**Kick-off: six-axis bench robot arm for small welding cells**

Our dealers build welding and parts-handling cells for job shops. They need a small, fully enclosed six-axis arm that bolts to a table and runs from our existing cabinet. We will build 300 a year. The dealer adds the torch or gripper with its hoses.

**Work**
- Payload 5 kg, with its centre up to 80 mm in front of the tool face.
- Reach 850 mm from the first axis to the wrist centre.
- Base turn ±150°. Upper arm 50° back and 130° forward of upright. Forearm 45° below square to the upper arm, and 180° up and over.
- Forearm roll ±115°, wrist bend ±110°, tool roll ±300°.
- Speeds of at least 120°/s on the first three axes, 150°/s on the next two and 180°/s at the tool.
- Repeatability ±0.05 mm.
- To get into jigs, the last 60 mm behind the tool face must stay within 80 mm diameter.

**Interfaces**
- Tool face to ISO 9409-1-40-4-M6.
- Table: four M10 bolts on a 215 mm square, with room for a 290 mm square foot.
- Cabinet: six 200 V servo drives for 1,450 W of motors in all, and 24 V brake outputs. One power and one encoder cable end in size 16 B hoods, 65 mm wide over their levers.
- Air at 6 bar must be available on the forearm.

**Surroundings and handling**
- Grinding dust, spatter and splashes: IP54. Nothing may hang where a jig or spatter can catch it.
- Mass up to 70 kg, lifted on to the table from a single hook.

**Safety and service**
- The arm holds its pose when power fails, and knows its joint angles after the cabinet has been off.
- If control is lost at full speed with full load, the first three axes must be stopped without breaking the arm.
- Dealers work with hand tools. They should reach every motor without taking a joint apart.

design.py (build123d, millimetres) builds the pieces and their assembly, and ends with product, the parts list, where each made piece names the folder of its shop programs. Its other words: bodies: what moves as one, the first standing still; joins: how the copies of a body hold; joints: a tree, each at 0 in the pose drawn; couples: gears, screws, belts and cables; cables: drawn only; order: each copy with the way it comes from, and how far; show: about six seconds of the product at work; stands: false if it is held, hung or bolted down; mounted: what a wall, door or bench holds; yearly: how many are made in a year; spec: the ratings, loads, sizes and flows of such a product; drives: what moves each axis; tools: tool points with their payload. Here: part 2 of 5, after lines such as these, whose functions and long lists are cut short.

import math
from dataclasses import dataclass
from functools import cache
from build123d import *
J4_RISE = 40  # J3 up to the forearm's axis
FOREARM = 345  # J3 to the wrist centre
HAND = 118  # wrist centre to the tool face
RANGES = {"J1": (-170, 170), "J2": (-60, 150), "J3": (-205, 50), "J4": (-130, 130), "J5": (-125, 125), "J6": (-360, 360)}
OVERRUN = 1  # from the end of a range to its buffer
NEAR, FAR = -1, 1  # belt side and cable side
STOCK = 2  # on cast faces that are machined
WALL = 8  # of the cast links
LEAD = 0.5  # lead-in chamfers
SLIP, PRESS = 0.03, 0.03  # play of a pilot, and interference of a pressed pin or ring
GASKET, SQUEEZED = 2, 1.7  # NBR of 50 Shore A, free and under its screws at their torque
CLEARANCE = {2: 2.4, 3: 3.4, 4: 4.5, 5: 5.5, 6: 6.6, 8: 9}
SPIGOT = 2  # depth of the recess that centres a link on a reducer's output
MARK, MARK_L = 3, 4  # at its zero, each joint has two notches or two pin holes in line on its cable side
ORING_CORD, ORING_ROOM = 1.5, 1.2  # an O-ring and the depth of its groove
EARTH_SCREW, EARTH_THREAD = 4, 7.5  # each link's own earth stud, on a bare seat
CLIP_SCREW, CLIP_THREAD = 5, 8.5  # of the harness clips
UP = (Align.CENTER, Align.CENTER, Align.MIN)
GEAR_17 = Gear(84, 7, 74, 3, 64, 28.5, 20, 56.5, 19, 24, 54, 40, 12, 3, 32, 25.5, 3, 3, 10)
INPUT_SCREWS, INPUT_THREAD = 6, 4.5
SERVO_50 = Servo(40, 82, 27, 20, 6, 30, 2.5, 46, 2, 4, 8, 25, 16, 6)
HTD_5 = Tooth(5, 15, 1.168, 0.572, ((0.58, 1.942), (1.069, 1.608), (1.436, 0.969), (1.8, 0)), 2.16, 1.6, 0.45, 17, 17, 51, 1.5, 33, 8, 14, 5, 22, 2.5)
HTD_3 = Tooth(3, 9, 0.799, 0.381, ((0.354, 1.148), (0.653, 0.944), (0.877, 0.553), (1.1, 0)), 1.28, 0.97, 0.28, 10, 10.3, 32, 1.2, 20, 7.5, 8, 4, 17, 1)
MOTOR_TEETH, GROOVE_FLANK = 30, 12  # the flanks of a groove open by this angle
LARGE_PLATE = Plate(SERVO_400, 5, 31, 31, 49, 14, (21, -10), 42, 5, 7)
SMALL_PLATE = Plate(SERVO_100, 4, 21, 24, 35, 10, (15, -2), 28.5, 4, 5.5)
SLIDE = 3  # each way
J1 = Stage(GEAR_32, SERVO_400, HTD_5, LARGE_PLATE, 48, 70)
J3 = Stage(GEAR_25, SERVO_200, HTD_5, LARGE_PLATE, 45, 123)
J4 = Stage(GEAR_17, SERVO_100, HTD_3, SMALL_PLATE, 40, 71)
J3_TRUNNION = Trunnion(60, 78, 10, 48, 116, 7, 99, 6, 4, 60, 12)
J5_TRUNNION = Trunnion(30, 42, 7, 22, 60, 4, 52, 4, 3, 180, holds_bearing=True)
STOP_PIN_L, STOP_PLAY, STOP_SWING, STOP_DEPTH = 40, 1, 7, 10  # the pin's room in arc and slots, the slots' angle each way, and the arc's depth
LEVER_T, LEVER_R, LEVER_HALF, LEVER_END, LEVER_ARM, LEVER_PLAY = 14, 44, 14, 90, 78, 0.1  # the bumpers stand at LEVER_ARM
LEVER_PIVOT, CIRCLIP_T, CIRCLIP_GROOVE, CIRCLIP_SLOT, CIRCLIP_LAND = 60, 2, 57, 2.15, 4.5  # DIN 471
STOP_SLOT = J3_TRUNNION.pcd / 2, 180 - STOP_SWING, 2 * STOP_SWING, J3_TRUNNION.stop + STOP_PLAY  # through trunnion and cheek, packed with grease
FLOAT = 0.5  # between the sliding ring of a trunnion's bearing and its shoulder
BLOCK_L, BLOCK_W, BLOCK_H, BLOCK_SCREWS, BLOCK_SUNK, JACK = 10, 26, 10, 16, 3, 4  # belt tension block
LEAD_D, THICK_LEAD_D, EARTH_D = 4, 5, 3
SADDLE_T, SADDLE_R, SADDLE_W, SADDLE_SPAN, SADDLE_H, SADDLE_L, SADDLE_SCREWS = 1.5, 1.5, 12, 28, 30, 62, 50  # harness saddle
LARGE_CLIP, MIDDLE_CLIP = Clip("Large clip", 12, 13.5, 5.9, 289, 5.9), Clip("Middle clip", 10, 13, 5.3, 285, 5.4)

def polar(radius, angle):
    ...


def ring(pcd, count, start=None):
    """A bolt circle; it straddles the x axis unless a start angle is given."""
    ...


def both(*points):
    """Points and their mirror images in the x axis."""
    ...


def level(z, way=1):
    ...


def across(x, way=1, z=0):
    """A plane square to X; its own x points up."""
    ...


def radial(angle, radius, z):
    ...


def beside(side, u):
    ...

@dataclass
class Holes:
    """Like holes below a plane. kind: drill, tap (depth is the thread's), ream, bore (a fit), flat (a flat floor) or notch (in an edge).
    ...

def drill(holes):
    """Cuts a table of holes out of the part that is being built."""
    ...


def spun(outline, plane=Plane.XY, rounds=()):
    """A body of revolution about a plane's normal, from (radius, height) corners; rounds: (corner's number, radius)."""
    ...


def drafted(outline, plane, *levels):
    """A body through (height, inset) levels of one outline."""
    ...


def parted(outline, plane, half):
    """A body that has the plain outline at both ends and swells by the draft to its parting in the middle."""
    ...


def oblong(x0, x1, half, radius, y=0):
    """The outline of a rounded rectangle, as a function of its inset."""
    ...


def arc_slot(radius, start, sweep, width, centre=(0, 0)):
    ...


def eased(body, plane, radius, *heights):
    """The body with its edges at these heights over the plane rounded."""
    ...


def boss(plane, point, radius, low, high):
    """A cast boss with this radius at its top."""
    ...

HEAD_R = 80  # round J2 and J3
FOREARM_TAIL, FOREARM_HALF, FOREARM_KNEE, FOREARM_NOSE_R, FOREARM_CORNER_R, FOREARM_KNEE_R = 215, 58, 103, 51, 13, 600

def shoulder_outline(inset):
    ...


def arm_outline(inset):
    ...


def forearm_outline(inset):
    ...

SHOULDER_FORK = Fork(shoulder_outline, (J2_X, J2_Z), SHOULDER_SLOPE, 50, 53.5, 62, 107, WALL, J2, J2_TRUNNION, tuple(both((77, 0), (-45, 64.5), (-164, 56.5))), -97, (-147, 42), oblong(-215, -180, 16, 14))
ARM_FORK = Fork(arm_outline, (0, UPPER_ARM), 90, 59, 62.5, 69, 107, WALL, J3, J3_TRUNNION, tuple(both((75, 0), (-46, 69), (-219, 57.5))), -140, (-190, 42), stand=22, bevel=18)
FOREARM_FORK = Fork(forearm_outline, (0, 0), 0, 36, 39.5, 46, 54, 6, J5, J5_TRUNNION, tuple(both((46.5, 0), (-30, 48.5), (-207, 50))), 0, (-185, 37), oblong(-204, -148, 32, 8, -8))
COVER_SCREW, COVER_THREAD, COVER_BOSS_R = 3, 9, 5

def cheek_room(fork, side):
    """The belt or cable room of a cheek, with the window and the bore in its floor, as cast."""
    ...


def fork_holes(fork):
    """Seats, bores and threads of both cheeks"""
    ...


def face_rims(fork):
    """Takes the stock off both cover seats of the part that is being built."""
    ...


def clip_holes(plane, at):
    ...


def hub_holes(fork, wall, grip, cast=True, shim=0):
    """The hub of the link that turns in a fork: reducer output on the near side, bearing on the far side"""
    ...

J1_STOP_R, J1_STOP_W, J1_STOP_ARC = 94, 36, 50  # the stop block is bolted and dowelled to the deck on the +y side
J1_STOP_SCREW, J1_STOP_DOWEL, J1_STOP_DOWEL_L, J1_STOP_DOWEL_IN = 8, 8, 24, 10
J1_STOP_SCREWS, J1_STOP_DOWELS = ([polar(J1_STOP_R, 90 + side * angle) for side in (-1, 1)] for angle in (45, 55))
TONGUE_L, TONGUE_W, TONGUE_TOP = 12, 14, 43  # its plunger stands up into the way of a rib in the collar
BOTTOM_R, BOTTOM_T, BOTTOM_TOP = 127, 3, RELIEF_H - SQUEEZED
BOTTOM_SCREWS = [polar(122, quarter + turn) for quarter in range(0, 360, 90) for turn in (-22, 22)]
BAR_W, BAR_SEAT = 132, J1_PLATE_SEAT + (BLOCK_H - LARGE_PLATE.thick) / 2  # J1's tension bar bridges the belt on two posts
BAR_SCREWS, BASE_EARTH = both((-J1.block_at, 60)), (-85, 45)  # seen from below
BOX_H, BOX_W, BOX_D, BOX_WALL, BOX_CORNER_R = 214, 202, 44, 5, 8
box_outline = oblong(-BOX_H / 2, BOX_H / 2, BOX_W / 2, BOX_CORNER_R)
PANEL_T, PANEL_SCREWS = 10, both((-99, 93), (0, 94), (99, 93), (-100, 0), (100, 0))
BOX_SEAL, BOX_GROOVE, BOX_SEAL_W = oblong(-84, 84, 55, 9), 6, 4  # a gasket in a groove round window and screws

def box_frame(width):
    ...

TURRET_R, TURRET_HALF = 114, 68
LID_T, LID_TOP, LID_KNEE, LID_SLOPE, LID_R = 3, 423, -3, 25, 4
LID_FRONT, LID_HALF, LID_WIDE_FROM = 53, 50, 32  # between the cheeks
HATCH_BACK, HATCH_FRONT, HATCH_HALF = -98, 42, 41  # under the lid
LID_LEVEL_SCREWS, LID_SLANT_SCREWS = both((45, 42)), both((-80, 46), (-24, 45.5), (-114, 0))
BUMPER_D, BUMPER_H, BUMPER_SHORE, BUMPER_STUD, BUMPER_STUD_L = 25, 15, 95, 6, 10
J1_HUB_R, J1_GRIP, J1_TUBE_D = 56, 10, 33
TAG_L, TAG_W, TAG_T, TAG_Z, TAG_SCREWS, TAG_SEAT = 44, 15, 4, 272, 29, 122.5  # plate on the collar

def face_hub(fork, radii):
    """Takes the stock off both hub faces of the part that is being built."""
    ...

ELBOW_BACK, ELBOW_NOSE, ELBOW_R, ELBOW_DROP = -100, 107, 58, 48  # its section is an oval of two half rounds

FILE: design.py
ELBOW_RISE_FROM, ELBOW_RISE_TO, ELBOW_TAPER_FROM, ELBOW_NOSE_R = 22, 92, 76, 55.5  # its belly rises into the round nose
ELBOW_PAD_R, ELBOW_STOP_R, ELBOW_ROOM, J3_GRIP = 56, 61, 44.5, 10.5  # the hub is larger on the cable side, round the stop's arc
STOP_REACH = OVERRUN - math.degrees(STOP_PLAY / J3_TRUNNION.pcd)  # from the end of the range to the centre of the arc's end
STOP_ARC = J3_TRUNNION.pcd / 2, 180 - ARM_FORK.slope - RANGES["J3"][1] - STOP_REACH, RANGES["J3"][1] - RANGES["J3"][0] + 2 * STOP_REACH, J3_TRUNNION.stop + STOP_PLAY
J4_SEAT, J4_WALL, J4_RECESS_D = 82, 12, 92
SEAL_D, SEAL_OD, SEAL_B = 80, 100, 10  # rotary shaft seal between elbow and forearm, packed with grease
J4_PLATE_SEAT = J4_SEAT - J4.belt_level - HTD_3.reach + SMALL_PLATE.thick
ELBOW_LID_SCREWS = both(polar(ELBOW_R - 5, 20), (polar(ELBOW_R - 5, 140)[0] - ELBOW_DROP, polar(ELBOW_R - 5, 140)[1]))
CAM_D, CAM_THROW, CAM_KEY, CAM_Y = 22, 5, 4, 35.5  # an eccentric tightens J4's belt; a hexagon key turns it from behind
ELBOW_EARTH, CAM_AT = both((SMALL_PLATE.front + CAM_D / 2 - J4.centres, CAM_Y))
CLIP_RIB_X, CLIP_RIB_T, CLIP_RIB_UP, CLIP_RIB_R = -70, 13, 29, 7  # the harness's clip hangs from the roof, so far over J4
EYE_X, EYE_SEAT, EYE_THREAD = 74, J4_RISE + ELBOW_R - 1, 8  # a plugged thread for an eye bolt to DIN 580, over the mass centre with J1 at 0, J2 at -25 and J3 at 25

ELBOW_HOLES = hub_holes(ARM_FORK, ARM_FORK.link - ELBOW_ROOM, J3_GRIP) | {
    "seal seat": Holes("bore", across(ELBOW_NOSE, 1, J4_RISE), [(0, 0)], SEAL_OD, SEAL_B + 0.5, lead=1, cored=J4_RECESS_D - 6),
    "reducer seat": Holes("flat", across(J4_SEAT, 1, J4_RISE), [(0, 0)], J4_RECESS_D, 0, ELBOW_NOSE - SEAL_B - J4_SEAT, cored=GEAR_17.body - 6),
    "reducer bore": Holes("bore", across(J4_SEAT, 1, J4_RISE), [(0, 0)], GEAR_17.body, J4_WALL + 1, lead=LEAD, cored=GEAR_17.body - 6),
    "reducer screws": Holes("tap", across(J4_SEAT, 1, J4_RISE), ring(GEAR_17.pcd, GEAR_17.count), GEAR_17.screw, 6.5),
    "post seats": Holes("flat", across(J4_PLATE_SEAT, -1, J4_RISE), [*J4.clamps, CAM_AT, ELBOW_EARTH], 15, 0, STOCK + 1),
    "motor plate screws": Holes("tap", across(J4_PLATE_SEAT, -1, J4_RISE), J4.clamps, 4, 10),
    "cam screw": Holes("tap", across(J4_PLATE_SEAT, -1, J4_RISE), [CAM_AT], 4, 10),
    "earth stud": Holes("tap", across(J4_PLATE_SEAT, -1, J4_RISE), [ELBOW_EARTH], EARTH_SCREW, EARTH_THREAD),
    **clip_holes(across(CLIP_RIB_X, -1, J4_RISE), (CLIP_RIB_UP, 0)),
    "zero notch": Holes("notch", across(ELBOW_NOSE, 1, J4_RISE), [(0, -ELBOW_NOSE_R)], MARK, MARK_L),
    "eye seat": Holes("flat", level(EYE_SEAT), [(EYE_X, 0)], 21, 0, 2),
    "eye thread": Holes("tap", level(EYE_SEAT), [(EYE_X, 0)], EYE_THREAD, 15),
    "lid screws": Holes("tap", across(ELBOW_BACK, -1, J4_RISE), ELBOW_LID_SCREWS, COVER_SCREW, COVER_THREAD)}


def oval(radius, drop):
    with BuildSketch() as shape:
        with Locations((-drop / 2, 0)):
            SlotCenterToCenter(drop, 2 * radius)
    return shape.sketch


def elbow_outline(inset):
    return oval(ELBOW_R - inset, ELBOW_DROP)


def elbow_shell(wall, end):
    """The oval barrel up to x = end, or the room in it."""
    ease = lambda x, a, b: (1 - math.cos(math.pi * min(max((x - a) / (b - a), 0), 1))) / 2
    start, sections = ELBOW_BACK - 4 - wall, []
    for x in (start + (end - start) * k / 24 for k in range(25)):
        radius = ELBOW_R - wall - 2 * (ELBOW_R - ELBOW_NOSE_R) * ease(x, ELBOW_TAPER_FROM, 2 * ELBOW_NOSE - ELBOW_TAPER_FROM)
        drop = ELBOW_DROP - (ELBOW_DROP - 1) * ease(x + 0.25 * wall, ELBOW_RISE_FROM, ELBOW_RISE_TO)
        sections.append((across(x, 1, J4_RISE) * oval(radius, drop).face()).outer_wire())
    return Solid.make_loft(sections)


@cache
def elbow_skin():
    ends = lambda inset: oblong(ELBOW_BACK - STOCK, ELBOW_NOSE + STOCK, 150, 2)(inset + 0.5)
    with BuildPart() as skin:
        add(elbow_shell(0, ELBOW_NOSE + 4))
        add(parted(ends, Plane.XZ, ELBOW_R + 2), mode=Mode.INTERSECT)
        add([boss(beside(side, 0), (0, 0), radius, 10, ARM_FORK.link + STOCK) for side, radius in ((NEAR, ELBOW_PAD_R), (FAR, ELBOW_STOP_R))])
    return skin.part


@cache
def elbow_rooms():
    wall, bore, recess, pad = J4_SEAT - J4_WALL, GEAR_17.body / 2 - 3, J4_RECESS_D / 2 - 3, ARM_FORK.link + STOCK
    with BuildPart() as room:
        add(elbow_shell(WALL, wall))
        add([boss(beside(side, pad), (0, 0), radius - 2, ELBOW_ROOM - pad, 0) for side, radius in ((NEAR, ELBOW_PAD_R), (FAR, ELBOW_STOP_R))], mode=Mode.SUBTRACT)
        add(spun([(0, -ELBOW_ROOM), (ELBOW_PAD_R - 9, -ELBOW_ROOM), (ELBOW_PAD_R - 8, 0), (ELBOW_PAD_R - 9, ELBOW_ROOM), (0, ELBOW_ROOM)], Plane.XZ, [(1, 3), (3, 3)]))
        add([boss(across(wall + 1, -1, J4_RISE), at, SMALL_PLATE.boss, 0, wall + 1 - J4_PLATE_SEAT + STOCK) for at in (*J4.clamps, CAM_AT, ELBOW_EARTH)], mode=Mode.SUBTRACT)
        rib = oblong(CLIP_RIB_UP - CLIP_RIB_R, ELBOW_R + 5, CLIP_RIB_R, CLIP_RIB_R - 0.5)
        add(drafted(rib, across(CLIP_RIB_X, -1, J4_RISE), (-CLIP_RIB_T, 0), (STOCK, 0.3)), mode=Mode.SUBTRACT)
        add(boss(level(EYE_SEAT, -1), (EYE_X, 0), 9, 0, 22), mode=Mode.SUBTRACT)
        add([across(ELBOW_BACK, 1, J4_RISE) * Pos(*at) * spun([(0, -14), (COVER_BOSS_R, -14), (COVER_BOSS_R, 13), (0, 20)]) for at in ELBOW_LID_SCREWS], mode=Mode.SUBTRACT)
        add(spun([(0, wall - 1), (bore, wall - 1), (bore, J4_SEAT + STOCK), (recess, J4_SEAT + STOCK + 0.5), (recess, ELBOW_NOSE + 4), (0, ELBOW_NOSE + 4)], across(0, 1, J4_RISE)))
        add(spun([(0, 30), (J3_TRUNNION.od / 2 - 5.6, 30), (J3_TRUNNION.od / 2 - 5, pad), (0, pad)], beside(FAR, 0)))
    return [room.part]


@cache
def make_elbow_housing():
    with BuildPart() as elbow:
        add(elbow_skin())
        add(elbow_rooms(), mode=Mode.SUBTRACT)
        split(bisect_by=across(ELBOW_BACK))
        split(bisect_by=across(ELBOW_NOSE, -1))
        face_hub(ARM_FORK, (ELBOW_PAD_R, ELBOW_STOP_R))
        extrude(beside(FAR, ARM_FORK.link) * arc_slot(*STOP_ARC), STOP_DEPTH, dir=(0, -FAR, 0), mode=Mode.SUBTRACT)
        drill(ELBOW_HOLES)
    return elbow.part


# ---------------------------------------------------------------- forearm; the wrist centre is its origin
NECK_R, NECK_BACK = 53, ELBOW_NOSE + 1.5 - FOREARM
NECK_GROOVE_X, NECK_FLARE_X = -229, -222  # a groove round the neck, and where it begins to flare into the body
TRACK_D, TRACK_L = 79, 7.5  # the seal runs on a hardened sleeve, pressed on to this boss
J4_OUTPUT = J4_SEAT + GEAR_17.face - FOREARM
J4_GRIP, J4_TUBE_D, NECK_ROOM_R = 12, 17.5, 42
WRIST_THROAT, THROAT_WALL, CAP_D, CAP_H = 88, 10, 50, 8
AIR_X, AIR_SEAT, AIR_THREAD = -189, FOREARM_HALF - 0.5, 6
POST_X, POST_H, POST_STUD = -193, 30, 8  # a standoff on the belt side's floor holds a clip on J4's axis
POST_SEAT = beside(FAR, -POST_H - MIDDLE_CLIP.height)
POST_AT = POST_X, MIDDLE_CLIP.reach
TRAY_SEAT, TRAY_SCREWS, TRAY_STUD = beside(FAR, FOREARM_FORK.rim), [(-96, 22), (-96, -28)], 8  # two bosses on the cable side's floor carry the tray of J6's leads
FOREARM_HOLES = fork_holes(FOREARM_FORK) | {
    "output pilot": Holes("bore", across(J4_OUTPUT - SPIGOT, -1), [(0, 0)], GEAR_17.out_d, SPIGOT, lead=0.3),
    "shaft relief": Holes("flat", across(J4_OUTPUT, -1), [(0, 0)], GEAR_17.shaft + 4, 4),
    "cable tube bore": Holes("ream", across(J4_OUTPUT + 4, -1), [(0, 0)], J4_TUBE_D, J4_GRIP, lead=LEAD),
    "output screws": Holes("drill", across(J4_OUTPUT, -1), ring(GEAR_17.out_pcd, 12), CLEARANCE[3], J4_GRIP + 1),
    "output dowels": Holes("ream", across(J4_OUTPUT, -1), GEAR_17.dowels, GEAR_17.dowel_hole(in_link=True), J4_GRIP + 0.5, lead=0.3),
    "zero notch": Holes("notch", across(NECK_BACK, -1), [(0, NECK_R)], MARK, MARK_L),
    "clip seat": Holes("flat", POST_SEAT, [POST_AT], 18, 0, STOCK + 1),
    "clip screw": Holes("tap", POST_SEAT, [POST_AT], CLIP_SCREW, CLIP_THREAD + 1),
    "tray seats": Holes("flat", TRAY_SEAT, TRAY_SCREWS, 14, 0, STOCK + 1),
    "tray screws": Holes("tap", TRAY_SEAT, TRAY_SCREWS, 3, TRAY_STUD - 0.5),
    "end cap bore": Holes("bore", across(-WRIST_THROAT), [(0, 0)], CAP_D, THROAT_WALL + 1, cored=CAP_D - 6),
    "screw seat": Holes("flat", across(J4_OUTPUT + J4_GRIP), [(0, 0)], 48, 0, STOCK + 2),
    "air seat": Holes("flat", level(AIR_SEAT), [(AIR_X, 0)], 20, 0, 3),
    "air thread": Holes("tap", level(AIR_SEAT), [(AIR_X, 0)], AIR_THREAD, 9)}


def wrist_gap():
    """The space between the cheeks, from the throat out past the joint."""
    with BuildPart() as gap:
        with BuildSketch():
            with Locations(((HEAD_R + 30 - WRIST_THROAT) / 2, 0)):
                RectangleRounded(HEAD_R + 30 + WRIST_THROAT, 2 * FOREARM_FORK.inner, 8)
        extrude(amount=HEAD_R + 20, both=True)
    return gap.part


@cache
def forearm_skin():
    fork, back, tip = FOREARM_FORK, NECK_BACK - STOCK, J4_OUTPUT - SPIGOT - STOCK
    with BuildPart() as skin:
        add(parted(fork.outline, fork.plane(NEAR), fork.rim + STOCK))
        add(wrist_gap(), mode=Mode.SUBTRACT)
        groove = [(NECK_R, NECK_GROOVE_X - 1.5), (NECK_R - 1, NECK_GROOVE_X), (NECK_R, NECK_GROOVE_X + 1.5)]
        add(spun([(0, tip - 1.5), (TRACK_D / 2 + STOCK, tip), (TRACK_D / 2 + STOCK, back - 0.4), (NECK_R, back), *groove, (NECK_R, NECK_FLARE_X), (0, NECK_FLARE_X)], across(0)))
        for x, high, wide in ((NECK_FLARE_X, NECK_R, NECK_R), (FOREARM_CORNER_R - 3 - FOREARM_TAIL, FOREARM_HALF + 0.5, NECK_R + 0.5)):
            with BuildSketch(across(x)):
                Ellipse(high, wide)
        loft()
    return skin.part


@cache
def forearm_rooms():
    fork, wall = FOREARM_FORK, J4_OUTPUT + J4_GRIP + STOCK
    with BuildPart() as room:
        add(eased(parted(lambda inset: fork.outline(inset + fork.wall), fork.plane(NEAR), fork.inner + 2), fork.plane(NEAR), 3, -fork.inner - 2, fork.inner + 2))
        split(bisect_by=across(-WRIST_THROAT - THROAT_WALL), keep=Keep.BOTTOM)
        add(spun([(0, wall), (NECK_ROOM_R - 12, wall), (NECK_ROOM_R - 3, wall + 4), (NECK_ROOM_R - 2, 10 - FOREARM_TAIL), (0, 10 - FOREARM_TAIL)], across(0)))
        add(spun([(0, -THROAT_WALL - 1), (CAP_D / 2 - 3, -THROAT_WALL - 1), (CAP_D / 2 - 3, 0), (0, 0)], across(-WRIST_THROAT)))
        add(boss(POST_SEAT, POST_AT, 7, -8, STOCK), mode=Mode.SUBTRACT)
    with BuildPart() as far:
        add(cheek_room(fork, FAR))
        add([boss(TRAY_SEAT, at, 4.5, fork.floor - TRAY_SEAT.origin.Y, STOCK) for at in TRAY_SCREWS], mode=Mode.SUBTRACT)
    return [room.part, cheek_room(fork, NEAR), far.part]


@cache
def make_forearm():
    tip, track = J4_OUTPUT - SPIGOT, TRACK_D / 2 + PRESS
    with BuildPart() as forearm:
        add(forearm_skin())
        for room in forearm_rooms():
            add(room, mode=Mode.SUBTRACT)
        face_rims(FOREARM_FORK)
        add(spun([(0, tip - 5), (NECK_R + 1, tip - 5), (NECK_R + 1, NECK_BACK), (track, NECK_BACK), (track, tip + 1), (track - 1, tip), (0, tip)], across(0)), mode=Mode.SUBTRACT)  # the sleeve's seat
        drill(FOREARM_HOLES)
    return forearm.part


# ---------------------------------------------------------------- covers; the joint face is z = 0
@dataclass(frozen=True)
class Cover:
    """A flat band for the screws round a flat-topped dome."""
    outline: object; screws: tuple; band: float; slope: float; height: float; round: float

    @property
    def holes(self):
        return {"screw seats": Holes("flat", level(COVER_GRIP), self.screws, 7, 0, self.height),
                "screw holes": Holes("drill", level(COVER_GRIP), self.screws, CLEARANCE[COVER_SCREW], COVER_GRIP + 1)}


COVER_WALL, COVER_BAND_H, COVER_GRIP = 4, 5, 4
SHOULDER_COVER = Cover(shoulder_outline, SHOULDER_FORK.screws, 9, 8, 24, 7)
ARM_COVER = Cover(arm_outline, ARM_FORK.screws, 9, 7, 24, 7)
FOREARM_COVER = Cover(forearm_outline, FOREARM_FORK.screws, 7, 3, 26, 4)
ELBOW_LID = Cover(elbow_outline, tuple(ELBOW_LID_SCREWS), 7, 7, 18, 3)


@cache
def cover_skin(cover):
    with BuildPart() as skin:
        add(eased(drafted(cover.outline, Plane.XY, (-STOCK, -0.1), (COVER_BAND_H, 0.2)), Plane.XY, 1, COVER_BAND_H))
        add(eased(drafted(cover.outline, Plane.XY, (COVER_BAND_H, cover.band), (cover.height, cover.band + cover.slope)), Plane.XY, cover.round, cover.height))
        band = skin.faces().filter_by(lambda face: abs(face.bounding_box().size.Z) < 0.01 and abs(face.center().Z - COVER_BAND_H) < 0.01)[0]
        fillet(band.inner_wires()[0].edges(), 2)
    return skin.part


def cover_room(cover):
    top, lean = cover.height - COVER_WALL, cover.slope / (cover.height - COVER_BAND_H)
    inset = lambda z: cover.band + COVER_WALL * math.hypot(1, lean) + (z - COVER_BAND_H) * lean
    return eased(drafted(cover.outline, Plane.XY, (-STOCK, inset(-STOCK)), (top, inset(top))), Plane.XY, max(cover.round - COVER_WALL, 2), top)


@cache
def cover_part(cover):
    with BuildPart() as shell:
        add(cover_skin(cover))
        add(cover_room(cover), mode=Mode.SUBTRACT)
        split(bisect_by=Plane.XY)
        drill(cover.holes)
    return shell.part


def make_shoulder_cover():
    return cover_part(SHOULDER_COVER)


def make_upper_arm_cover():
    return cover_part(ARM_COVER)


def make_forearm_cover():
    return cover_part(FOREARM_COVER)


def make_elbow_lid():
    return cover_part(ELBOW_LID)


# ---------------------------------------------------------------- wrist housing; the wrist centre is its origin
WRIST_D, WRIST_FRONT, WRIST_BLOCK, WRIST_HALF, WRIST_TAIL_R = 71, 57, 30, 36, 49
WRIST_BORE, WRIST_FLOOR = 56, -35  # room of the J6 motor
J5_GRIP = WRIST_HALF - SPIGOT - WRIST_BORE / 2 - 0.5  # the output screws' seat lies below that room, so that it is whole
NOSE_SCREWS = ring(63, 6, 0)
J5_OPENING, J5_TUBE_SEAT, J5_TUBE_LUG, J5_TUBE_LUGS = J5_TRUNNION.od - 3.5, 25.5, 6, both((0, 17.8))  # two notches under the bearing drive J5's cable tube
WRIST_HOLES = {name: group for name, group in hub_holes(FOREARM_FORK, 0, J5_GRIP, False).items() if name != "screw seats"} | {
    "bearing shoulder": Holes("flat", beside(FAR, WRIST_HALF - J5_TRUNNION.b), [(0, 0)], J5_OPENING, 2 * WRIST_HALF - J5_TRUNNION.b - SPIGOT - J5_GRIP),
    **{f"tube notch {k + 1}": Holes("notch", beside(FAR, WRIST_HALF - J5_TRUNNION.b), [at], J5_TUBE_LUG, WRIST_HALF - J5_TRUNNION.b - J5_TUBE_SEAT) for k, at in enumerate(J5_TUBE_LUGS)},
    "motor room": Holes("bore", across(WRIST_FRONT), [(0, 0)], WRIST_BORE, WRIST_FRONT - WRIST_FLOOR, lead=LEAD),
    "nose screws": Holes("tap", across(WRIST_FRONT), NOSE_SCREWS, 3, 11.5)}


def wrist_outline():
    with BuildSketch() as shape:
        Circle(WRIST_TAIL_R)
        with Locations((WRIST_BLOCK, 0)):
            Rectangle(4 * WRIST_TAIL_R, 2 * WRIST_HALF, align=(Align.MAX, Align.CENTER), mode=Mode.INTERSECT)
        fillet(shape.vertices().filter_by_position(Axis.X, -WRIST_TAIL_R, -1), 10)
    return shape.sketch


@cache
def make_wrist_housing():
    with BuildPart() as wrist:
        extrude(Plane.XZ * wrist_outline(), WRIST_HALF, both=True)
        add(spun([(0, WRIST_BLOCK), (WRIST_D / 2, WRIST_BLOCK), (WRIST_D / 2, WRIST_FRONT - LEAD), (WRIST_D / 2 - LEAD, WRIST_FRONT), (0, WRIST_FRONT)], across(0)))
        drill(WRIST_HOLES)
    return wrist.part


# ---------------------------------------------------------------- turned pieces
@dataclass
class Turned:
    """Steps (diameter, the z at which it ends) along Z from start, outside and inside. Every edge that stands out is chamfered."""
    start: float; outside: list; inside: list; holes: dict; lead: float = LEAD; teeth: tuple = ()

    @property
    def end(self):
        return self.outside[-1][1]

    def contour(self, inside):
        """(radius, z) corners from start to end."""
        steps, out, points, z0 = self.inside if inside else self.outside, -1 if inside else 1, [], self.start
        for k, (d, z1) in enumerate(steps):
            rise = [out * (d - steps[n][0]) / 2 if 0 <= n < len(steps) else 1 for n in (k - 1, k + 1)]
            a, b = (min(self.lead, step / 2, (z1 - z0) / 3) if step > 0.2 and d and (inside or not self.teeth) else 0 for step in rise)
            points += [(d / 2 - out * a, z0), (d / 2, z0 + a)] if a else [(d / 2, z0)]
            points += [(d / 2, z1 - b), (d / 2 - out * b, z1)] if b else [(d / 2, z1)]
            z0 = z1
        return points


def turned(piece):
    with BuildPart() as part:
        add(spun(piece.contour(False) + [point for point in piece.contour(True)[::-1] if point != (0, piece.start)] + [(0, piece.start)] * (not piece.inside[0][0])))
        drill(piece.holes)
    return part.part


@cache
def toothed(tooth, teeth):
    """The section of an HTD pulley: round roots, open flanks and rounded tips."""
    tip = tooth.tip(teeth) / 2
    foot = Vector(tip - tooth.depth + tooth.root, 0) + Vector(polar(tooth.root, 90 + GROOVE_FLANK))
    mouth = foot + Vector(polar(tooth.depth, GROOVE_FLANK))
    with BuildSketch() as groove:
        with BuildLine():
            ThreePointArc(foot, (tip - tooth.depth, 0), (foot.X, -foot.Y))
            Polyline((foot.X, -foot.Y), (mouth.X, -mouth.Y), mouth, foot)
        make_face()
    with BuildSketch() as section:
        Circle(tip)
        with PolarLocations(0, teeth):
            add(groove.sketch, mode=Mode.SUBTRACT)
        fillet([v for v in section.vertices() if math.hypot(v.X, v.Y) > tip - 0.01], tooth.corner)
    return section.sketch


def pulley(stage):
    """A driven pulley from toothed bar, centred on and screwed to the reducer's input end"""
    gear, tooth = stage.gear, stage.tooth
    seat = -gear.in_end - gear.depth - tooth.gap
    web, recess = (seat + 6, [(gear.in_pcd + 2 * gear.in_screw + 3, tooth.wheel)]) if tooth is HTD_5 else (tooth.wheel, [])
    return Turned(0, [(tooth.tip(stage.teeth), tooth.wheel)], [(gear.in_d, seat), (gear.bore, web), *recess], {
        "screw holes": Holes("drill", level(seat, -1), ring(gear.in_pcd, INPUT_SCREWS, 0), CLEARANCE[gear.in_screw], web - seat + 0.5)}, 0.3, (tooth, stage.teeth))


def bored_pulley(wheel):
    with BuildPart() as part:
        extrude(toothed(*wheel.teeth), wheel.end, dir=(0, 0, 1))
        add(spun([(0, wheel.start), *wheel.contour(True), (0, wheel.end)]), mode=Mode.SUBTRACT)
        drill(wheel.holes)
    return part.part


def trunnion(fork):
    """The cheek's floor is z = 0, and its flange is bedded on it in sealant"""
    pin, shoulder = fork.trunnion, fork.link - fork.floor
    holes = {"screw holes": Holes("drill", level(0, -1), ring(pin.pcd, pin.count), CLEARANCE[pin.screw], pin.flange + 0.5),
             "zero plug": Holes("tap", level(0, -1), [polar(pin.pcd / 2, -pin.mark)], MARK + 1, pin.flange + 1.5)}
    steps = [(pin.journal, shoulder + FLOAT), (pin.d + pin.b / 2, fork.inner - fork.floor), (pin.od + 1 - 2 * SLIP, 0), (pin.flange_d, pin.flange)]
    if pin.stop:
        steps.append((LEVER_PIVOT - LEVER_PLAY, CIRCLIP_AT + CIRCLIP_SLOT + CIRCLIP_LAND))
    return Turned(shoulder - pin.sunk, steps, [(pin.bore, steps[-1][1])], holes, 0.8)


def cable_tube(d, bore, length, collar):
    """It lines a reducer's spinning bore and is bonded into the link with retaining compound; the output face is z = 0"""
    return Turned(-length, [(d - 0.5, 2), (collar, 4), (d - 2 * SLIP, 13)], [(bore, 13)], {}, 0.3)


CIRCLIP_AT = J3_TRUNNION.flange + LEVER_T + LEVER_PLAY
J1_PULLEY, J3_PULLEY, J4_PULLEY = pulley(J1), pulley(J3), pulley(J4)
J2_PIN, J3_PIN, J5_PIN = trunnion(SHOULDER_FORK), trunnion(ARM_FORK), trunnion(FOREARM_FORK)
J1_TUBE, J4_TUBE = cable_tube(J1_TUBE_D, 29, 78, 39), cable_tube(J4_TUBE_D, 15, 65, 24)

# J6, along Z from the wrist centre
ADAPTER_BACK, NOSE_BACK, NOSE_STEP, NOSE_FRONT, NOSE_D = 50, 67, 77, 100.5, 54
CUP_OD, CUP_W, CUP_PCD, CUP_L, CUP_PD, CUP_BOSS, CUP_BORE, CUP_BOSS_PCD, CUP_HUB_UP, CUP_HUB = 50, 6, 44, 28.5, 35.56, 23, 11, 17, 4, 14.6
CUP_SEAT, CUP_FLOOR_T, CUP_SCREW = 70, 3, 4
CUP_END = CUP_SEAT + CUP_L - CUP_W - CUP_HUB_UP
ROLLER_D, ROLLER_OD, ROLLER_B, ROLLER_PITCH, ROLLER = 25, 41, 8, 32.7, 3
RETAINER_PILOT, RETAINER_BORE, RETAINER_T, RETAINER_SCREWS = 1.5, 34, 3.5, ring(47, 8)  # its pilot stands in the bearing's seat, bedded in sealant
RETAINER_COUNTERBORE = 4.4  # DIN 974-1, for M2
ROLLER_END = NOSE_FRONT - RETAINER_PILOT
ROLLER_AT = ROLLER_END - ROLLER_B
ORING_D, MOTOR_ORING_D, MOTOR_GROOVE_W = 50, 33, 2  # O-rings round the circular spline and the motor's pilot
NECK_D, J6_SEAL_OD, J6_SEAL_B = 30, 37, 4  # a shaft seal in the retainer keeps the grease in and the dirt out
J6_TRACK_D, J6_TRACK_L = 29, 5  # it runs on a hardened sleeve, pressed on to the flange's neck
NIP = 0.05  # nose and flange are faced to suit the bearing, so much shorter than its rings
SET_AT, SET_ANGLES, J6_MOTOR_TURN = CUP_SEAT - CUP_W - CUP_HUB_UP / 2, (210, 330), 90
DIMPLE = 0.7  # the wave generator's set screws stand in the shaft, and so fix it along it
TOOL_PILOT, TOOL_PILOT_L, TOOL_PCD, TOOL_RECESS, TOOL_RECESS_H, TOOL_PIN = 50, 5, 40, 25, 6, 6  # ISO 9409-1-40-4-M6
FLANGE_BACK = NOSE_FRONT + RETAINER_T + 0.5

ADAPTER = Turned(ADAPTER_BACK, [(WRIST_BORE - 3 * SLIP, WRIST_FRONT), (WRIST_D, NOSE_BACK)], [(SERVO_50.pilot, CUP_SEAT - CUP_W - 3.5), (CUP_OD, NOSE_BACK)], {
    "motor screws": Holes("tap", level(ADAPTER_BACK, -1), ring(SERVO_50.pcd, 2, 135 - J6_MOTOR_TURN), 4, 7.2),
    "nose screws": Holes("drill", level(NOSE_BACK), NOSE_SCREWS, CLEARANCE[3], NOSE_BACK - WRIST_FRONT + 0.5),
    **{f"grease port at {angle}": Holes("tap", radial(angle, WRIST_D / 2, SET_AT + 0.5), [(0, 0)], 4, 12.2) for angle in SET_ANGLES}})
NOSE = Turned(NOSE_BACK, [(WRIST_D, NOSE_STEP), (NOSE_D, NOSE_FRONT - NIP)], [(NOSE_D, NOSE_BACK + ORING_ROOM), (CUP_OD, CUP_SEAT), (38, ROLLER_AT), (ROLLER_OD, NOSE_FRONT - NIP)], {
    "nose screws": Holes("drill", level(NOSE_BACK, -1), NOSE_SCREWS, CLEARANCE[3], NOSE_STEP - NOSE_BACK + 0.5),
    "spline screws": Holes("tap", level(CUP_SEAT, -1), ring(CUP_PCD, 6, 0), 3, 7.5),
    "retainer screws": Holes("tap", level(NOSE_FRONT), RETAINER_SCREWS, 2, 5.8)}, 0.3)
J6_SEAL_AT = NOSE_FRONT + RETAINER_T - J6_SEAL_B
RETAINER = Turned(ROLLER_END, [(ROLLER_OD - SLIP, NOSE_FRONT), (NOSE_D - 1, NOSE_FRONT + RETAINER_T)], [(RETAINER_BORE, J6_SEAL_AT), (J6_SEAL_OD, NOSE_FRONT + RETAINER_T)], {
    "head seats": Holes("flat", level(NOSE_FRONT + RETAINER_T), RETAINER_SCREWS, RETAINER_COUNTERBORE, 2.1),
    "screw holes": Holes("drill", level(NOSE_FRONT + RETAINER_T), RETAINER_SCREWS, CLEARANCE[2], RETAINER_T + 0.3),
    "zero notch": Holes("notch", level(NOSE_FRONT + RETAINER_T), [(0, -NOSE_D / 2)], MARK, RETAINER_T + 0.3)}, 0.3)
CLAMP_RING = Turned(CUP_END, [(CUP_BOSS, CUP_END + 1), (NECK_D, ROLLER_AT)], [(CUP_BORE, ROLLER_AT)], {
    "screw holes": Holes("drill", level(CUP_END, -1), ring(CUP_BOSS_PCD, 6, 0), CUP_SCREW + 0.3, 3)}, 0.2)
TOOL_FLANGE = Turned(CUP_END - CUP_FLOOR_T + 0.5, [(CUP_BORE - SLIP, ROLLER_AT + NIP), (ROLLER_D, ROLLER_END), (J6_TRACK_D + PRESS, FLANGE_BACK), (NOSE_D, HAND - TOOL_PILOT_L), (TOOL_PILOT, HAND)], [(0, HAND - TOOL_RECESS_H), (TOOL_RECESS, HAND)], {
    "flexspline screws": Holes("tap", level(ROLLER_AT + NIP, -1), ring(CUP_BOSS_PCD, 6, 0), CUP_SCREW, 8),
    "zero notch": Holes("notch", level(FLANGE_BACK, -1), [(0, NOSE_D / 2)], MARK, MARK_L),
    "tool screws": Holes("tap", level(HAND), ring(TOOL_PCD, 4), 6, 9),
    "tool pin": Holes("ream", level(HAND), [(TOOL_PCD / 2, 0)], TOOL_PIN, 7, lead=0.3)})


def make_large_pulley():
    return bored_pulley(J1_PULLEY)


def make_elbow_pulley():
    return bored_pulley(J3_PULLEY)


def make_small_pulley():
    return bored_pulley(J4_PULLEY)


def make_j2_trunnion():
    return turned(J2_PIN)


def make_j3_trunnion():
    with BuildPart() as pin:
        add(turned(J3_PIN))
        add(tube(CIRCLIP_GROOVE, LEVER_PIVOT + 1, CIRCLIP_AT, CIRCLIP_AT + CIRCLIP_SLOT), mode=Mode.SUBTRACT)
        extrude(arc_slot(*STOP_SLOT), J3_TRUNNION.flange, dir=(0, 0, 1), mode=Mode.SUBTRACT)
    return pin.part


def make_j5_trunnion():
    return turned(J5_PIN)


def make_j1_cable_tube():
    return turned(J1_TUBE)


def make_j4_cable_tube():
    return turned(J4_TUBE)


def make_motor_adapter():
    groove = MOTOR_ORING_D + ORING_CORD
    with BuildPart() as adapter:
        add(turned(ADAPTER))
        add(tube(groove - MOTOR_GROOVE_W, groove + MOTOR_GROOVE_W, ADAPTER_BACK, ADAPTER_BACK + ORING_ROOM), mode=Mode.SUBTRACT)
    return adapter.part


def make_wrist_nose():
    return turned(NOSE)


def make_bearing_retainer():
    return turned(RETAINER)


def make_clamp_ring():
    return turned(CLAMP_RING)


def make_tool_flange():
    return turned(TOOL_FLANGE)


# ---------------------------------------------------------------- milled pieces
def block_holes(span, screw):
    return {"screw holes": Holes("drill", level(BLOCK_H), both((0, span / 2)), CLEARANCE[screw], BLOCK_H + 0.5),
            "jack screw": Holes("tap", across(BLOCK_L / 2, 1, BLOCK_H / 2), [(0, 0)], JACK, BLOCK_L + 1.5)}


BLOCK_HOLES, BAR_HOLES = block_holes(BLOCK_SCREWS, 3), block_holes(2 * BAR_SCREWS[0][1], 4)


@cache
def make_tension_block():
    with BuildPart() as block:
        Box(BLOCK_L, BLOCK_W, BLOCK_H, align=UP)
        drill(BLOCK_HOLES)
    return block.part


def make_j1_tension_bar():
    with BuildPart() as bar:
        Box(BLOCK_L, BAR_W, BLOCK_H, align=UP)
        drill(BAR_HOLES)
    return bar.part


# J1's stop: a plunger slides in two lined bushes on a hardened rod, between two hollow polyurethane springs that are free to bulge. J1's axis is the origin.
# Stretched with 5 kg at full speed, links and drive bring 49 J: a spring gives 13 mm at 7.7 kN. The rib strikes 19 over the rod, so the 30 long guide would lock at a friction of 0.79
BUFFER_D, BUFFER_BORE, BUFFER_L, BUFFER_NIP = 25, 10.5, 40, 0.25
ROD_D, ROD_L, ROD_Y, ROD_Z, BUSH_D, BUSH_L = 10, 125, 86, 19, 12, 12
PLUNGER_L, PLUNGER_W, PLUNGER_PLAY, STOP_H, STOP_FLOOR, STOP_GRIP = 30, 23, 0.3, 31, 4, 22  # its flat sole, just over the block's floor, keeps it upright
STOP_ROOM_END = PLUNGER_L / 2 + BUFFER_L - BUFFER_NIP
STOP_HOLES = {"head seats": Holes("flat", level(STOP_H), J1_STOP_SCREWS, 14, STOP_H - STOP_GRIP),
              "screw holes": Holes("drill", level(STOP_GRIP), J1_STOP_SCREWS, CLEARANCE[J1_STOP_SCREW], STOP_GRIP + 0.5),
              "dowel holes": Holes("ream", level(0, -1), [(x, -y) for x, y in J1_STOP_DOWELS], J1_STOP_DOWEL + SLIP, J1_STOP_DOWEL_L - J1_STOP_DOWEL_IN + 1, lead=LEAD),
              **{f"rod entry {side}": Holes("flat", across(side * ROD_L / 2, side, ROD_Z), [(0, -side * ROD_Y)], ROD_D + 3, 0, 20) for side in (-1, 1)},
              "rod seat": Holes("ream", across(ROD_L / 2, 1, ROD_Z), [(0, -ROD_Y)], ROD_D - PRESS, ROD_L / 2 - STOP_ROOM_END + 1),
              "rod way": Holes("drill", across(-ROD_L / 2, -1, ROD_Z), [(0, ROD_Y)], ROD_D + 0.2, ROD_L / 2 - STOP_ROOM_END + 1)}


def stop_block_outline(grown=0):
    return arc_slot(J1_STOP_R, 90 - J1_STOP_ARC, 2 * J1_STOP_ARC, J1_STOP_W + 2 * grown)


def make_j1_stop_block():
    with BuildPart() as block:
        extrude(stop_block_outline(), STOP_H, dir=(0, 0, 1))
        with Locations((0, J1_STOP_R, STOP_FLOOR)):
            Box(2 * STOP_ROOM_END, 2 * J1_STOP_R, STOP_H, align=UP, mode=Mode.SUBTRACT)
        drill(STOP_HOLES)
    return block.part


PLUNGER_SOLE = STOP_FLOOR + PLUNGER_PLAY
PLUNGER_STEPS = (PLUNGER_L, PLUNGER_W, STOP_H - PLUNGER_SOLE), (TONGUE_L, TONGUE_W, TONGUE_TOP - PLUNGER_SOLE)
PLUNGER_HOLES = {"bush seat": Holes("ream", across(PLUNGER_L / 2, 1, ROD_Z - PLUNGER_SOLE), [(0, 0)], BUSH_D - PRESS, PLUNGER_L + 1, lead=LEAD)}


def make_j1_stop_plunger():
    with BuildPart() as plunger:
        for step in PLUNGER_STEPS:
            Box(*step, align=UP)
        drill(PLUNGER_HOLES)
    return plunger.part


# ---------------------------------------------------------------- sheet pieces
def plate_blank(plate):
    servo = plate.servo
    with BuildSketch() as blank:
        with Locations(((plate.front - plate.back) / 2, 0)):
            Rectangle(plate.front + plate.back, 2 * plate.half)
        chamfer(blank.vertices().group_by(Axis.X)[0], plate.corner)
        fillet(blank.vertices(), 4)
        Circle(servo.pilot / 2 + 0.1, mode=Mode.SUBTRACT)
        with Locations(*plate.slots):
            SlotCenterToCenter(2 * SLIDE, CLEARANCE[plate.screw], mode=Mode.SUBTRACT)
    return blank.sketch


def plate_holes(plate):
    return {"motor screws": Holes("tap", level(plate.thick), plate.servo.holes, plate.servo.screw, plate.thick + 2)}


def flat(blank, thick, holes={}):
    with BuildPart() as sheet:
        extrude(blank, thick, dir=(0, 0, 1))
        drill(holes)
    return sheet.part


@cache
def make_large_motor_plate():
    return flat(plate_blank(LARGE_PLATE), LARGE_PLATE.thick, plate_holes(LARGE_PLATE))


@cache
def make_small_motor_plate():
    return flat(plate_blank(SMALL_PLATE), SMALL_PLATE.thick, plate_holes(SMALL_PLATE))


def cam_blank():
    """It turns about its screw, at the origin."""
    with BuildSketch() as blank:
        with Locations((CAM_THROW, 0)):
            Circle(CAM_D / 2)
        Circle(CLEARANCE[4] / 2, mode=Mode.SUBTRACT)
        with Locations((2 * CAM_THROW, 0)):
            RegularPolygon(CAM_KEY / 2 + 0.1, 6, major_radius=False, mode=Mode.SUBTRACT)
    return blank.sketch


def make_tension_cam():
    return flat(cam_blank(), SMALL_PLATE.thick)


LEVER_HOLES = {"pivot": Holes("bore", level(LEVER_T), [(0, 0)], LEVER_PIVOT, LEVER_T + 0.5, lead=0.3, cored=LEVER_PIVOT - 3),
               "pin hole": Holes("ream", level(LEVER_T), [(-J3_TRUNNION.pcd / 2, 0)], J3_TRUNNION.stop - PRESS, LEVER_T + 1, lead=0.3),
               **{f"bumper thread {side}": Holes("tap", beside(side, LEVER_HALF), [(-LEVER_ARM, -side * LEVER_T / 2)], BUMPER_STUD, BUMPER_STUD_L + 1.5) for side in (-1, 1)}}


def lever_blank():
    """J3's axis is the origin."""
    with BuildSketch() as blank:
        Circle(LEVER_R)
        Rectangle(LEVER_END, 2 * LEVER_HALF, align=(Align.MAX, Align.CENTER))
        fillet(blank.vertices().filter_by_position(Axis.X, -LEVER_R, -1), 6)
        fillet(blank.vertices().group_by(Axis.X)[0], 2)
        Circle(LEVER_HOLES["pivot"].cored / 2, mode=Mode.SUBTRACT)
    return blank.sketch


def make_j3_stop_lever():
    return flat(lever_blank(), LEVER_T, LEVER_HOLES)


def bottom_blank():
    with BuildSketch() as blank:
        add(bottom_outline(0))
        with Locations(*BOTTOM_SCREWS):
            Circle(CLEARANCE[4] / 2, mode=Mode.SUBTRACT)
    return blank.sketch


def make_bottom_plate():
    return flat(bottom_blank(), BOTTOM_T)


def tag_blank():
    with BuildSketch() as blank:
        SlotOverall(TAG_L, TAG_W)
        with GridLocations(TAG_SCREWS, 0, 2, 1):
            Circle(CLEARANCE[3] / 2, mode=Mode.SUBTRACT)
    return blank.sketch


def make_collar_plate():
    return flat(tag_blank(), TAG_T)


# the connector plate and what it carries; its screw threads are blind
SOCKETS, SOCKET_CUT, SOCKET_SCREWS, SOCKET_FLANGE, SOCKET_IN = (-20, 48), (35, 86), both((-16, 51.5), (16, 51.5)), 5, 9  # size 16 B, with room for hoods 65 over their levers
BOARD_AT, BOARD_L, BOARD_W, BOARD_T, STANDOFF_H = -69, 110, 48, 1.6, 20  # its cells look out, at a window under a lid of their own
BOARD_SCREWS, BOARD_CELLS, BOARD_PLUG = both((-20, 50), (20, 50)), [(-10, 16), (10, 16)], (12, 36)
CELL_WINDOW, CELL_LID_T = oblong(-20, 20, 44, 5), 3
cell_lid_outline, CELL_LID_SCREWS = oblong(-26.5, 26.5, 58, 6), both((-11, 51), (11, 51))
AIR_IN_AT, EARTH_AT = (10, 76), (-16, -76)
PANEL_HOLES = {"screw holes": Holes("drill", level(PANEL_T), PANEL_SCREWS, CLEARANCE[4], PANEL_T + 0.5),
               "socket screws": Holes("tap", level(PANEL_T), [(at + x, y) for at in SOCKETS for x, y in SOCKET_SCREWS], 4, 6.2),
               "standoffs": Holes("tap", level(0, -1), [(BOARD_AT + x, y) for x, y in BOARD_SCREWS], 3, 6.8),
               "battery lid screws": Holes("tap", level(PANEL_T), [(BOARD_AT + x, y) for x, y in CELL_LID_SCREWS], 3, 6.2),
               "air inlet": Holes("tap", level(PANEL_T), [AIR_IN_AT], AIR_THREAD, PANEL_T + 2),
               "earth screw": Holes("tap", level(0, -1), [(EARTH_AT[0], -EARTH_AT[1])], EARTH_SCREW, 6.8)}


def panel_blank():
    with BuildSketch() as blank:
        add(box_outline(0.5))
        with Locations(*((at, 0) for at in SOCKETS)):
            RectangleRounded(*SOCKET_CUT, 2, mode=Mode.SUBTRACT)
        with Locations((BOARD_AT, 0)):
            add(CELL_WINDOW(0), mode=Mode.SUBTRACT)
    return blank.sketch


def make_connector_plate():
    return flat(panel_blank(), PANEL_T, PANEL_HOLES)


def cell_lid_blank(gasket=False):
    with BuildSketch() as blank:
        add(cell_lid_outline(0.2 * gasket))
        with Locations(*CELL_LID_SCREWS):
            Circle(CLEARANCE[3] / 2, mode=Mode.SUBTRACT)
        if gasket:
            add(CELL_WINDOW(0), mode=Mode.SUBTRACT)
    return blank.sketch


def make_battery_lid():
    return flat(cell_lid_blank(), CELL_LID_T)


def make_battery_gasket():
    return flat(cell_lid_blank(True), GASKET)


def make_battery_board():
    with BuildPart() as board:
        Box(BOARD_W, BOARD_L, BOARD_T, align=UP)
        with Locations(*BOARD_SCREWS):
            Hole(1.6)
        with Locations(*((x + u, y + v) for x, y in BOARD_CELLS for u, v in ((6, -2.75), (-6, -49.25)))):  # fixing holes of the cell holders
            Hole(1.32)
    return board.part


@cache
def make_harness_saddle():
    x, t, r = SADDLE_SPAN / 2, SADDLE_T, SADDLE_R
    with BuildPart() as saddle:
        with BuildSketch(Plane.YZ) as half:
            with BuildLine():
                Polyline((0, SADDLE_H), (x, SADDLE_H), (x, 0), (SADDLE_L / 2, 0), (SADDLE_L / 2, t), (x + t, t), (x + t, SADDLE_H + t), (0, SADDLE_H + t), close=True)
            make_face()
            for corner, radius in (((x, SADDLE_H), r), ((x + t, t), r), ((x, 0), r + t), ((x + t, SADDLE_H + t), r + t)):
                fillet(half.vertices().sort_by_distance((*corner, 0))[0], radius)
            mirror(about=Plane.YZ)
        extrude(amount=SADDLE_W / 2, both=True)
        with Locations(*both((0, SADDLE_SCREWS / 2))):
            Hole(CLEARANCE[3] / 2)
    return saddle.part


LID_BACK, LID_CORNER, LID_RIM = -121.5, -97, 8  # along the slant


def lid_blanks(lift, radius, window):
    """The level and the slanted part of the shoulder lid or of its gasket, each up to the bend."""
    bend, half = (radius - lift) * math.tan(math.radians(LID_SLOPE / 2)), TURRET_HALF - 0.5
    opening = oblong((HATCH_BACK - LID_KNEE) / math.cos(math.radians(LID_SLOPE)), HATCH_FRONT - LID_KNEE, HATCH_HALF, 22)(0)
    with BuildSketch() as front:
        with Locations((bend, 0)):
            Rectangle(LID_FRONT - bend, 2 * LID_HALF, align=(Align.MIN, Align.CENTER))
        fillet(front.vertices().group_by(Axis.X)[-1], LID_RIM)
    with BuildSketch() as back:
        with BuildLine():
            edge = [(LID_CORNER, half), (-LID_WIDE_FROM, half), (-LID_WIDE_FROM, LID_HALF), (-bend, LID_HALF)]
            Polyline(*edge, *[(x, -y) for x, y in edge[::-1]])
            ThreePointArc((LID_CORNER, -half), (LID_BACK, 0), (LID_CORNER, half))
        make_face()
        fillet([v for v in back.vertices() if v.X < -1 and abs(v.Y) > 1], LID_RIM)
    blanks = []
    for shape, screws in ((front.sketch, LID_LEVEL_SCREWS), (back.sketch, LID_SLANT_SCREWS)):
        with BuildSketch() as blank:
            add(shape)
            with Locations(*screws):
                Circle(CLEARANCE[3] / 2, mode=Mode.SUBTRACT)
            if window:
                add(opening, mode=Mode.SUBTRACT)
                Rectangle(-2 * LID_BACK + 2, 2 * LID_HALF - 0.4, mode=Mode.INTERSECT)
        blanks.append(blank.sketch)
    return blanks, bend


def bent_lid(thick, lift, radius, window):
    """The ridge of the shoulder's seat is the origin."""
    (front, back), bend = lid_blanks(lift, radius, window)
    with BuildPart() as lid:
        extrude(Plane.XY.offset(lift) * front, thick, dir=(0, 0, 1))
        revolve(lid.faces().filter_by(Plane.YZ).group_by(Axis.X)[0], Axis((bend, 0, lift - radius), (0, -1, 0)), LID_SLOPE)
        slant = Plane(Rot(0, -LID_SLOPE, 0)).offset(lift)
        extrude(slant * back, thick, dir=slant.z_dir)
    return lid.part


LID_SHEET, LID_GASKET_SHEET = (LID_T, SQUEEZED, LID_R, False), (GASKET, (SQUEEZED - GASKET) / 2, LID_R - GASKET, True)


def make_shoulder_lid():
    return bent_lid(*LID_SHEET)


def make_shoulder_lid_gasket():
    return bent_lid(*LID_GASKET_SHEET)


def gasket_blank(outline, screws, screw, width):
    with BuildSketch() as blank:
        add(outline(width))
        with Locations(*screws):
            Circle(screw / 2 + 3.5, mode=Mode.SUBTRACT)
    with BuildSketch() as gasket:
        add(outline(0.2))
        add(blank.sketch, mode=Mode.SUBTRACT)
        with Locations(*screws):
            Circle(CLEARANCE[screw] / 2, mode=Mode.SUBTRACT)
    return gasket.sketch


def cover_gasket_blank(cover):
    return gasket_blank(cover.outline, cover.screws, COVER_SCREW, cover.band - 1.5)


def panel_gasket_blank():
    return gasket_blank(lambda inset: box_outline(inset + 0.3), PANEL_SCREWS, 4, BOX_WALL + 1)


def make_shoulder_gasket():
    return flat(cover_gasket_blank(SHOULDER_COVER), GASKET)


def make_upper_arm_gasket():
    return flat(cover_gasket_blank(ARM_COVER), GASKET)


def make_forearm_gasket():
    return flat(cover_gasket_blank(FOREARM_COVER), GASKET)


def make_elbow_gasket():
    return flat(cover_gasket_blank(ELBOW_LID), GASKET)


def bottom_outline(inset):
    with BuildSketch() as shape:
        Circle(BOTTOM_R - inset)
    return shape.sketch


def bottom_gasket_blank():
    return gasket_blank(bottom_outline, BOTTOM_SCREWS, 4, 9)


def make_bottom_gasket():
    return flat(bottom_gasket_blank(), GASKET)


def make_box_gasket():
    return flat(box_frame(BOX_SEAL_W), GASKET)


def make_connector_gasket():
    return flat(panel_gasket_blank(), GASKET)


# ---------------------------------------------------------------- the way of J6's leads round J5; J5's axis is the origin
# They lie one on the other, fast in a groove round the nose of a greased tray, and in another in a drum that turns with the wrist. Between the two a loop of
# 29 radius rolls 28 each way, while the drum winds up from 10 to 260 degrees of them. They are not twisted, and touch no casting.
PRINT_PLAY, TRAY_T, TRAY_H, TRAY_WALL = 0.5, 2, 10, 1.5
DRUM_D, DRUM_HUB, DRUM_WRAP, LEAD_BEND = 48, 25, 135, 3 * LEAD_D
WOUND_R = (DRUM_D + LEAD_D) / 2  # of the leads' middle, on the drum
GROOVE_R = WOUND_R + LEAD_D + PRINT_PLAY + TRAY_WALL
TRAY_R, SHROUD_R, SHROUD_END = GROOVE_R + LEAD_D / 2 + TRAY_T, WOUND_R + LEAD_D / 2 + PRINT_PLAY, -135
LOOP_X, LOOP_END, GROOVE_END = -37, -67, -85  # the loop's centre with J5 at 0, that of its room's end, and where the leads leave
TRAY_BACK, SHELF_BACK, SHELF_EDGE, PLUG_RIB = -102, -146, 1, 5  # behind the tray, a shelf with a rib for the plugs
HOOK_W, HOOK_LAP = 12, 2  # the lid's nose goes under a hook
J5_TUBE_D, J5_TUBE_BORE, J5_TUBE_TOP, J5_TUBE_KEY = 20, 17, 55, 4
LEAD_LEVELS = TRAY_T + 1 + 1.5 * LEAD_D, TRAY_T + 1 + LEAD_D / 2  # of the power and the encoder lead, over the tray's seat
DRUM_RUN = 11  # in the drum the leads run straight to here, and then curve out on to its rim
DRUM_SIDE = math.sqrt((WOUND_R - LEAD_BEND) ** 2 - DRUM_RUN ** 2)
DRUM_MOUTH = math.degrees(math.atan2(DRUM_SIDE, DRUM_RUN))
DRUM_TURN = 90 - DRUM_WRAP - DRUM_MOUTH
ZERO_WAY = polar(J5_TRUNNION.pcd / 2, J5_TRUNNION.mark)  # a hole in tray and lid for the zero pin


@dataclass(frozen=True)
class Inline:
    """A mated pair of latching crimp housings of 3 mm pitch, in two rows, and its place on the shelf."""
    name: str; poles: int; x: float

    @property
    def width(self):
        return 3 * self.poles // 2 + 1


INLINES, INLINE_L, INLINE_H = (Inline("J6 power plug", 6, -134), Inline("J6 encoder plug", 8, -114)), 25, 8.3


def tray_outline(shelf_edge):
    with BuildSketch() as shape:
        Circle(TRAY_R)
        Rectangle(-TRAY_BACK, 2 * TRAY_R, align=(Align.MAX, Align.CENTER))
        with Locations((0, TRAY_R)):
            Rectangle(-SHELF_BACK, TRAY_R - shelf_edge, align=(Align.MAX, Align.MAX))
        fillet(shape.vertices().filter_by_position(Axis.X, SHELF_BACK, TRAY_BACK), 2)
        with Locations(*TRAY_SCREWS):
            Circle(CLEARANCE[3] / 2, mode=Mode.SUBTRACT)
        with Locations(ZERO_WAY):
            Circle(MARK, mode=Mode.SUBTRACT)
    return shape.sketch


def tray_walls():
    outer = GROOVE_R + LEAD_D / 2
    half, middle = (outer + SHROUD_R) / 2, (SHROUD_R - outer) / 2  # of the loop's room
    with BuildSketch() as walls:
        Circle(TRAY_R)
        Rectangle(-LOOP_END, 2 * TRAY_R, align=(Align.MAX, Align.CENTER))
        with Locations((LOOP_END, middle)):
            Circle(half + TRAY_WALL)
        with Locations((LOOP_END, TRAY_R)):
            Rectangle(LOOP_END - GROOVE_END, TRAY_R - SHROUD_R, align=(Align.MAX, Align.MAX))
        Circle(outer, mode=Mode.SUBTRACT)
        with Locations((LOOP_END / 2, middle)):
            Rectangle(-LOOP_END, 2 * half, mode=Mode.SUBTRACT)
        with Locations((LOOP_END, middle)):
            Circle(half, mode=Mode.SUBTRACT)
        with Locations((0, GROOVE_R)):
            Rectangle(-TRAY_BACK, LEAD_D, align=(Align.MAX, Align.CENTER), mode=Mode.SUBTRACT)
        with Locations((0, SHROUD_R)):
            Rectangle(-LOOP_END, TRAY_WALL, align=(Align.MAX, Align.MIN))
        add(arc_slot(SHROUD_R + TRAY_WALL / 2, SHROUD_END, 90 - SHROUD_END, TRAY_WALL))
    return walls.sketch


def make_cable_tray():
    foot, top = FOREARM_FORK.floor + J5_TRUNNION.flange - TRAY_SEAT.origin.Y, TRAY_T + TRAY_H
    with BuildPart() as tray:
        extrude(tray_outline(-INLINE_L / 2), TRAY_T, dir=(0, 0, 1))
        extrude(tray_walls(), top, dir=(0, 0, 1))
        add(tube(0, DRUM_HUB + 8, foot, 0))  # it rests on the trunnion
        add(tube(0, DRUM_HUB + 2 * PRINT_PLAY, foot, TRAY_T), mode=Mode.SUBTRACT)
        with Locations((SHELF_BACK, PLUG_RIB, 0)):
            Box(TRAY_BACK - SHELF_BACK, TRAY_T, top, align=(Align.MIN, Align.CENTER, Align.MIN))
        for plug in INLINES:
            with Locations((plug.x, PLUG_RIB, TRAY_T)):
                Box(plug.width + PRINT_PLAY, TRAY_T, TRAY_H, align=UP, mode=Mode.SUBTRACT)
        root, under = TRAY_R - TRAY_T, top + TRAY_T + PRINT_PLAY / 2
        with BuildSketch(Plane.XZ):  # the hook
            Polygon((root, top), (root + TRAY_WALL, top), (root + TRAY_WALL, under + TRAY_WALL), (root - HOOK_LAP, under + TRAY_WALL), (root - HOOK_LAP, under), (root, under), align=None)
        extrude(amount=HOOK_W / 2, both=True)
    return tray.part


def tray_lid_blank():
    with BuildSketch() as blank:
        add(tray_outline(SHELF_EDGE))
        with Locations((TRAY_R - TRAY_T - PRINT_PLAY / 2, 0)):
            Rectangle(2 * TRAY_T, HOOK_W + 1, align=(Align.MIN, Align.CENTER), mode=Mode.SUBTRACT)
    return blank.sketch


def make_tray_lid():
    return flat(tray_lid_blank(), TRAY_T)


def make_j5_cable_tube():
    """The wrist's middle plane is z = 0. The bearing's outer ring keeps its lugs in their notches."""
    bearing, flange = WRIST_HALF - J5_TRUNNION.sunk, (J5_OPENING - PRINT_PLAY) / 2
    with BuildPart() as sleeve:
        with BuildSketch(level(J5_TUBE_SEAT)):
            with Locations(*J5_TUBE_LUGS):
                Circle((J5_TUBE_LUG - PRINT_PLAY) / 2)
        extrude(amount=bearing - PRINT_PLAY / 2 - J5_TUBE_SEAT)
        add(tube(0, J5_OPENING, bearing - 1, bearing), mode=Mode.SUBTRACT)
        add(spun([(J5_TUBE_BORE / 2, J5_TUBE_SEAT), (flange, J5_TUBE_SEAT), (flange, bearing - 1), (J5_TUBE_D / 2, bearing - 1), (J5_TUBE_D / 2, J5_TUBE_TOP - LEAD), (J5_TUBE_D / 2 - LEAD, J5_TUBE_TOP),
                  (J5_TUBE_BORE / 2, J5_TUBE_TOP)], rounds=[(0, 1.5)]))
        with Locations(Rot(0, 0, DRUM_TURN) * Pos(0, J5_TUBE_D / 2, J5_TUBE_TOP)):
            Box(J5_TUBE_KEY + PRINT_PLAY, J5_TUBE_D / 2, 2 * J5_TUBE_KEY, mode=Mode.SUBTRACT)
    return sleeve.part
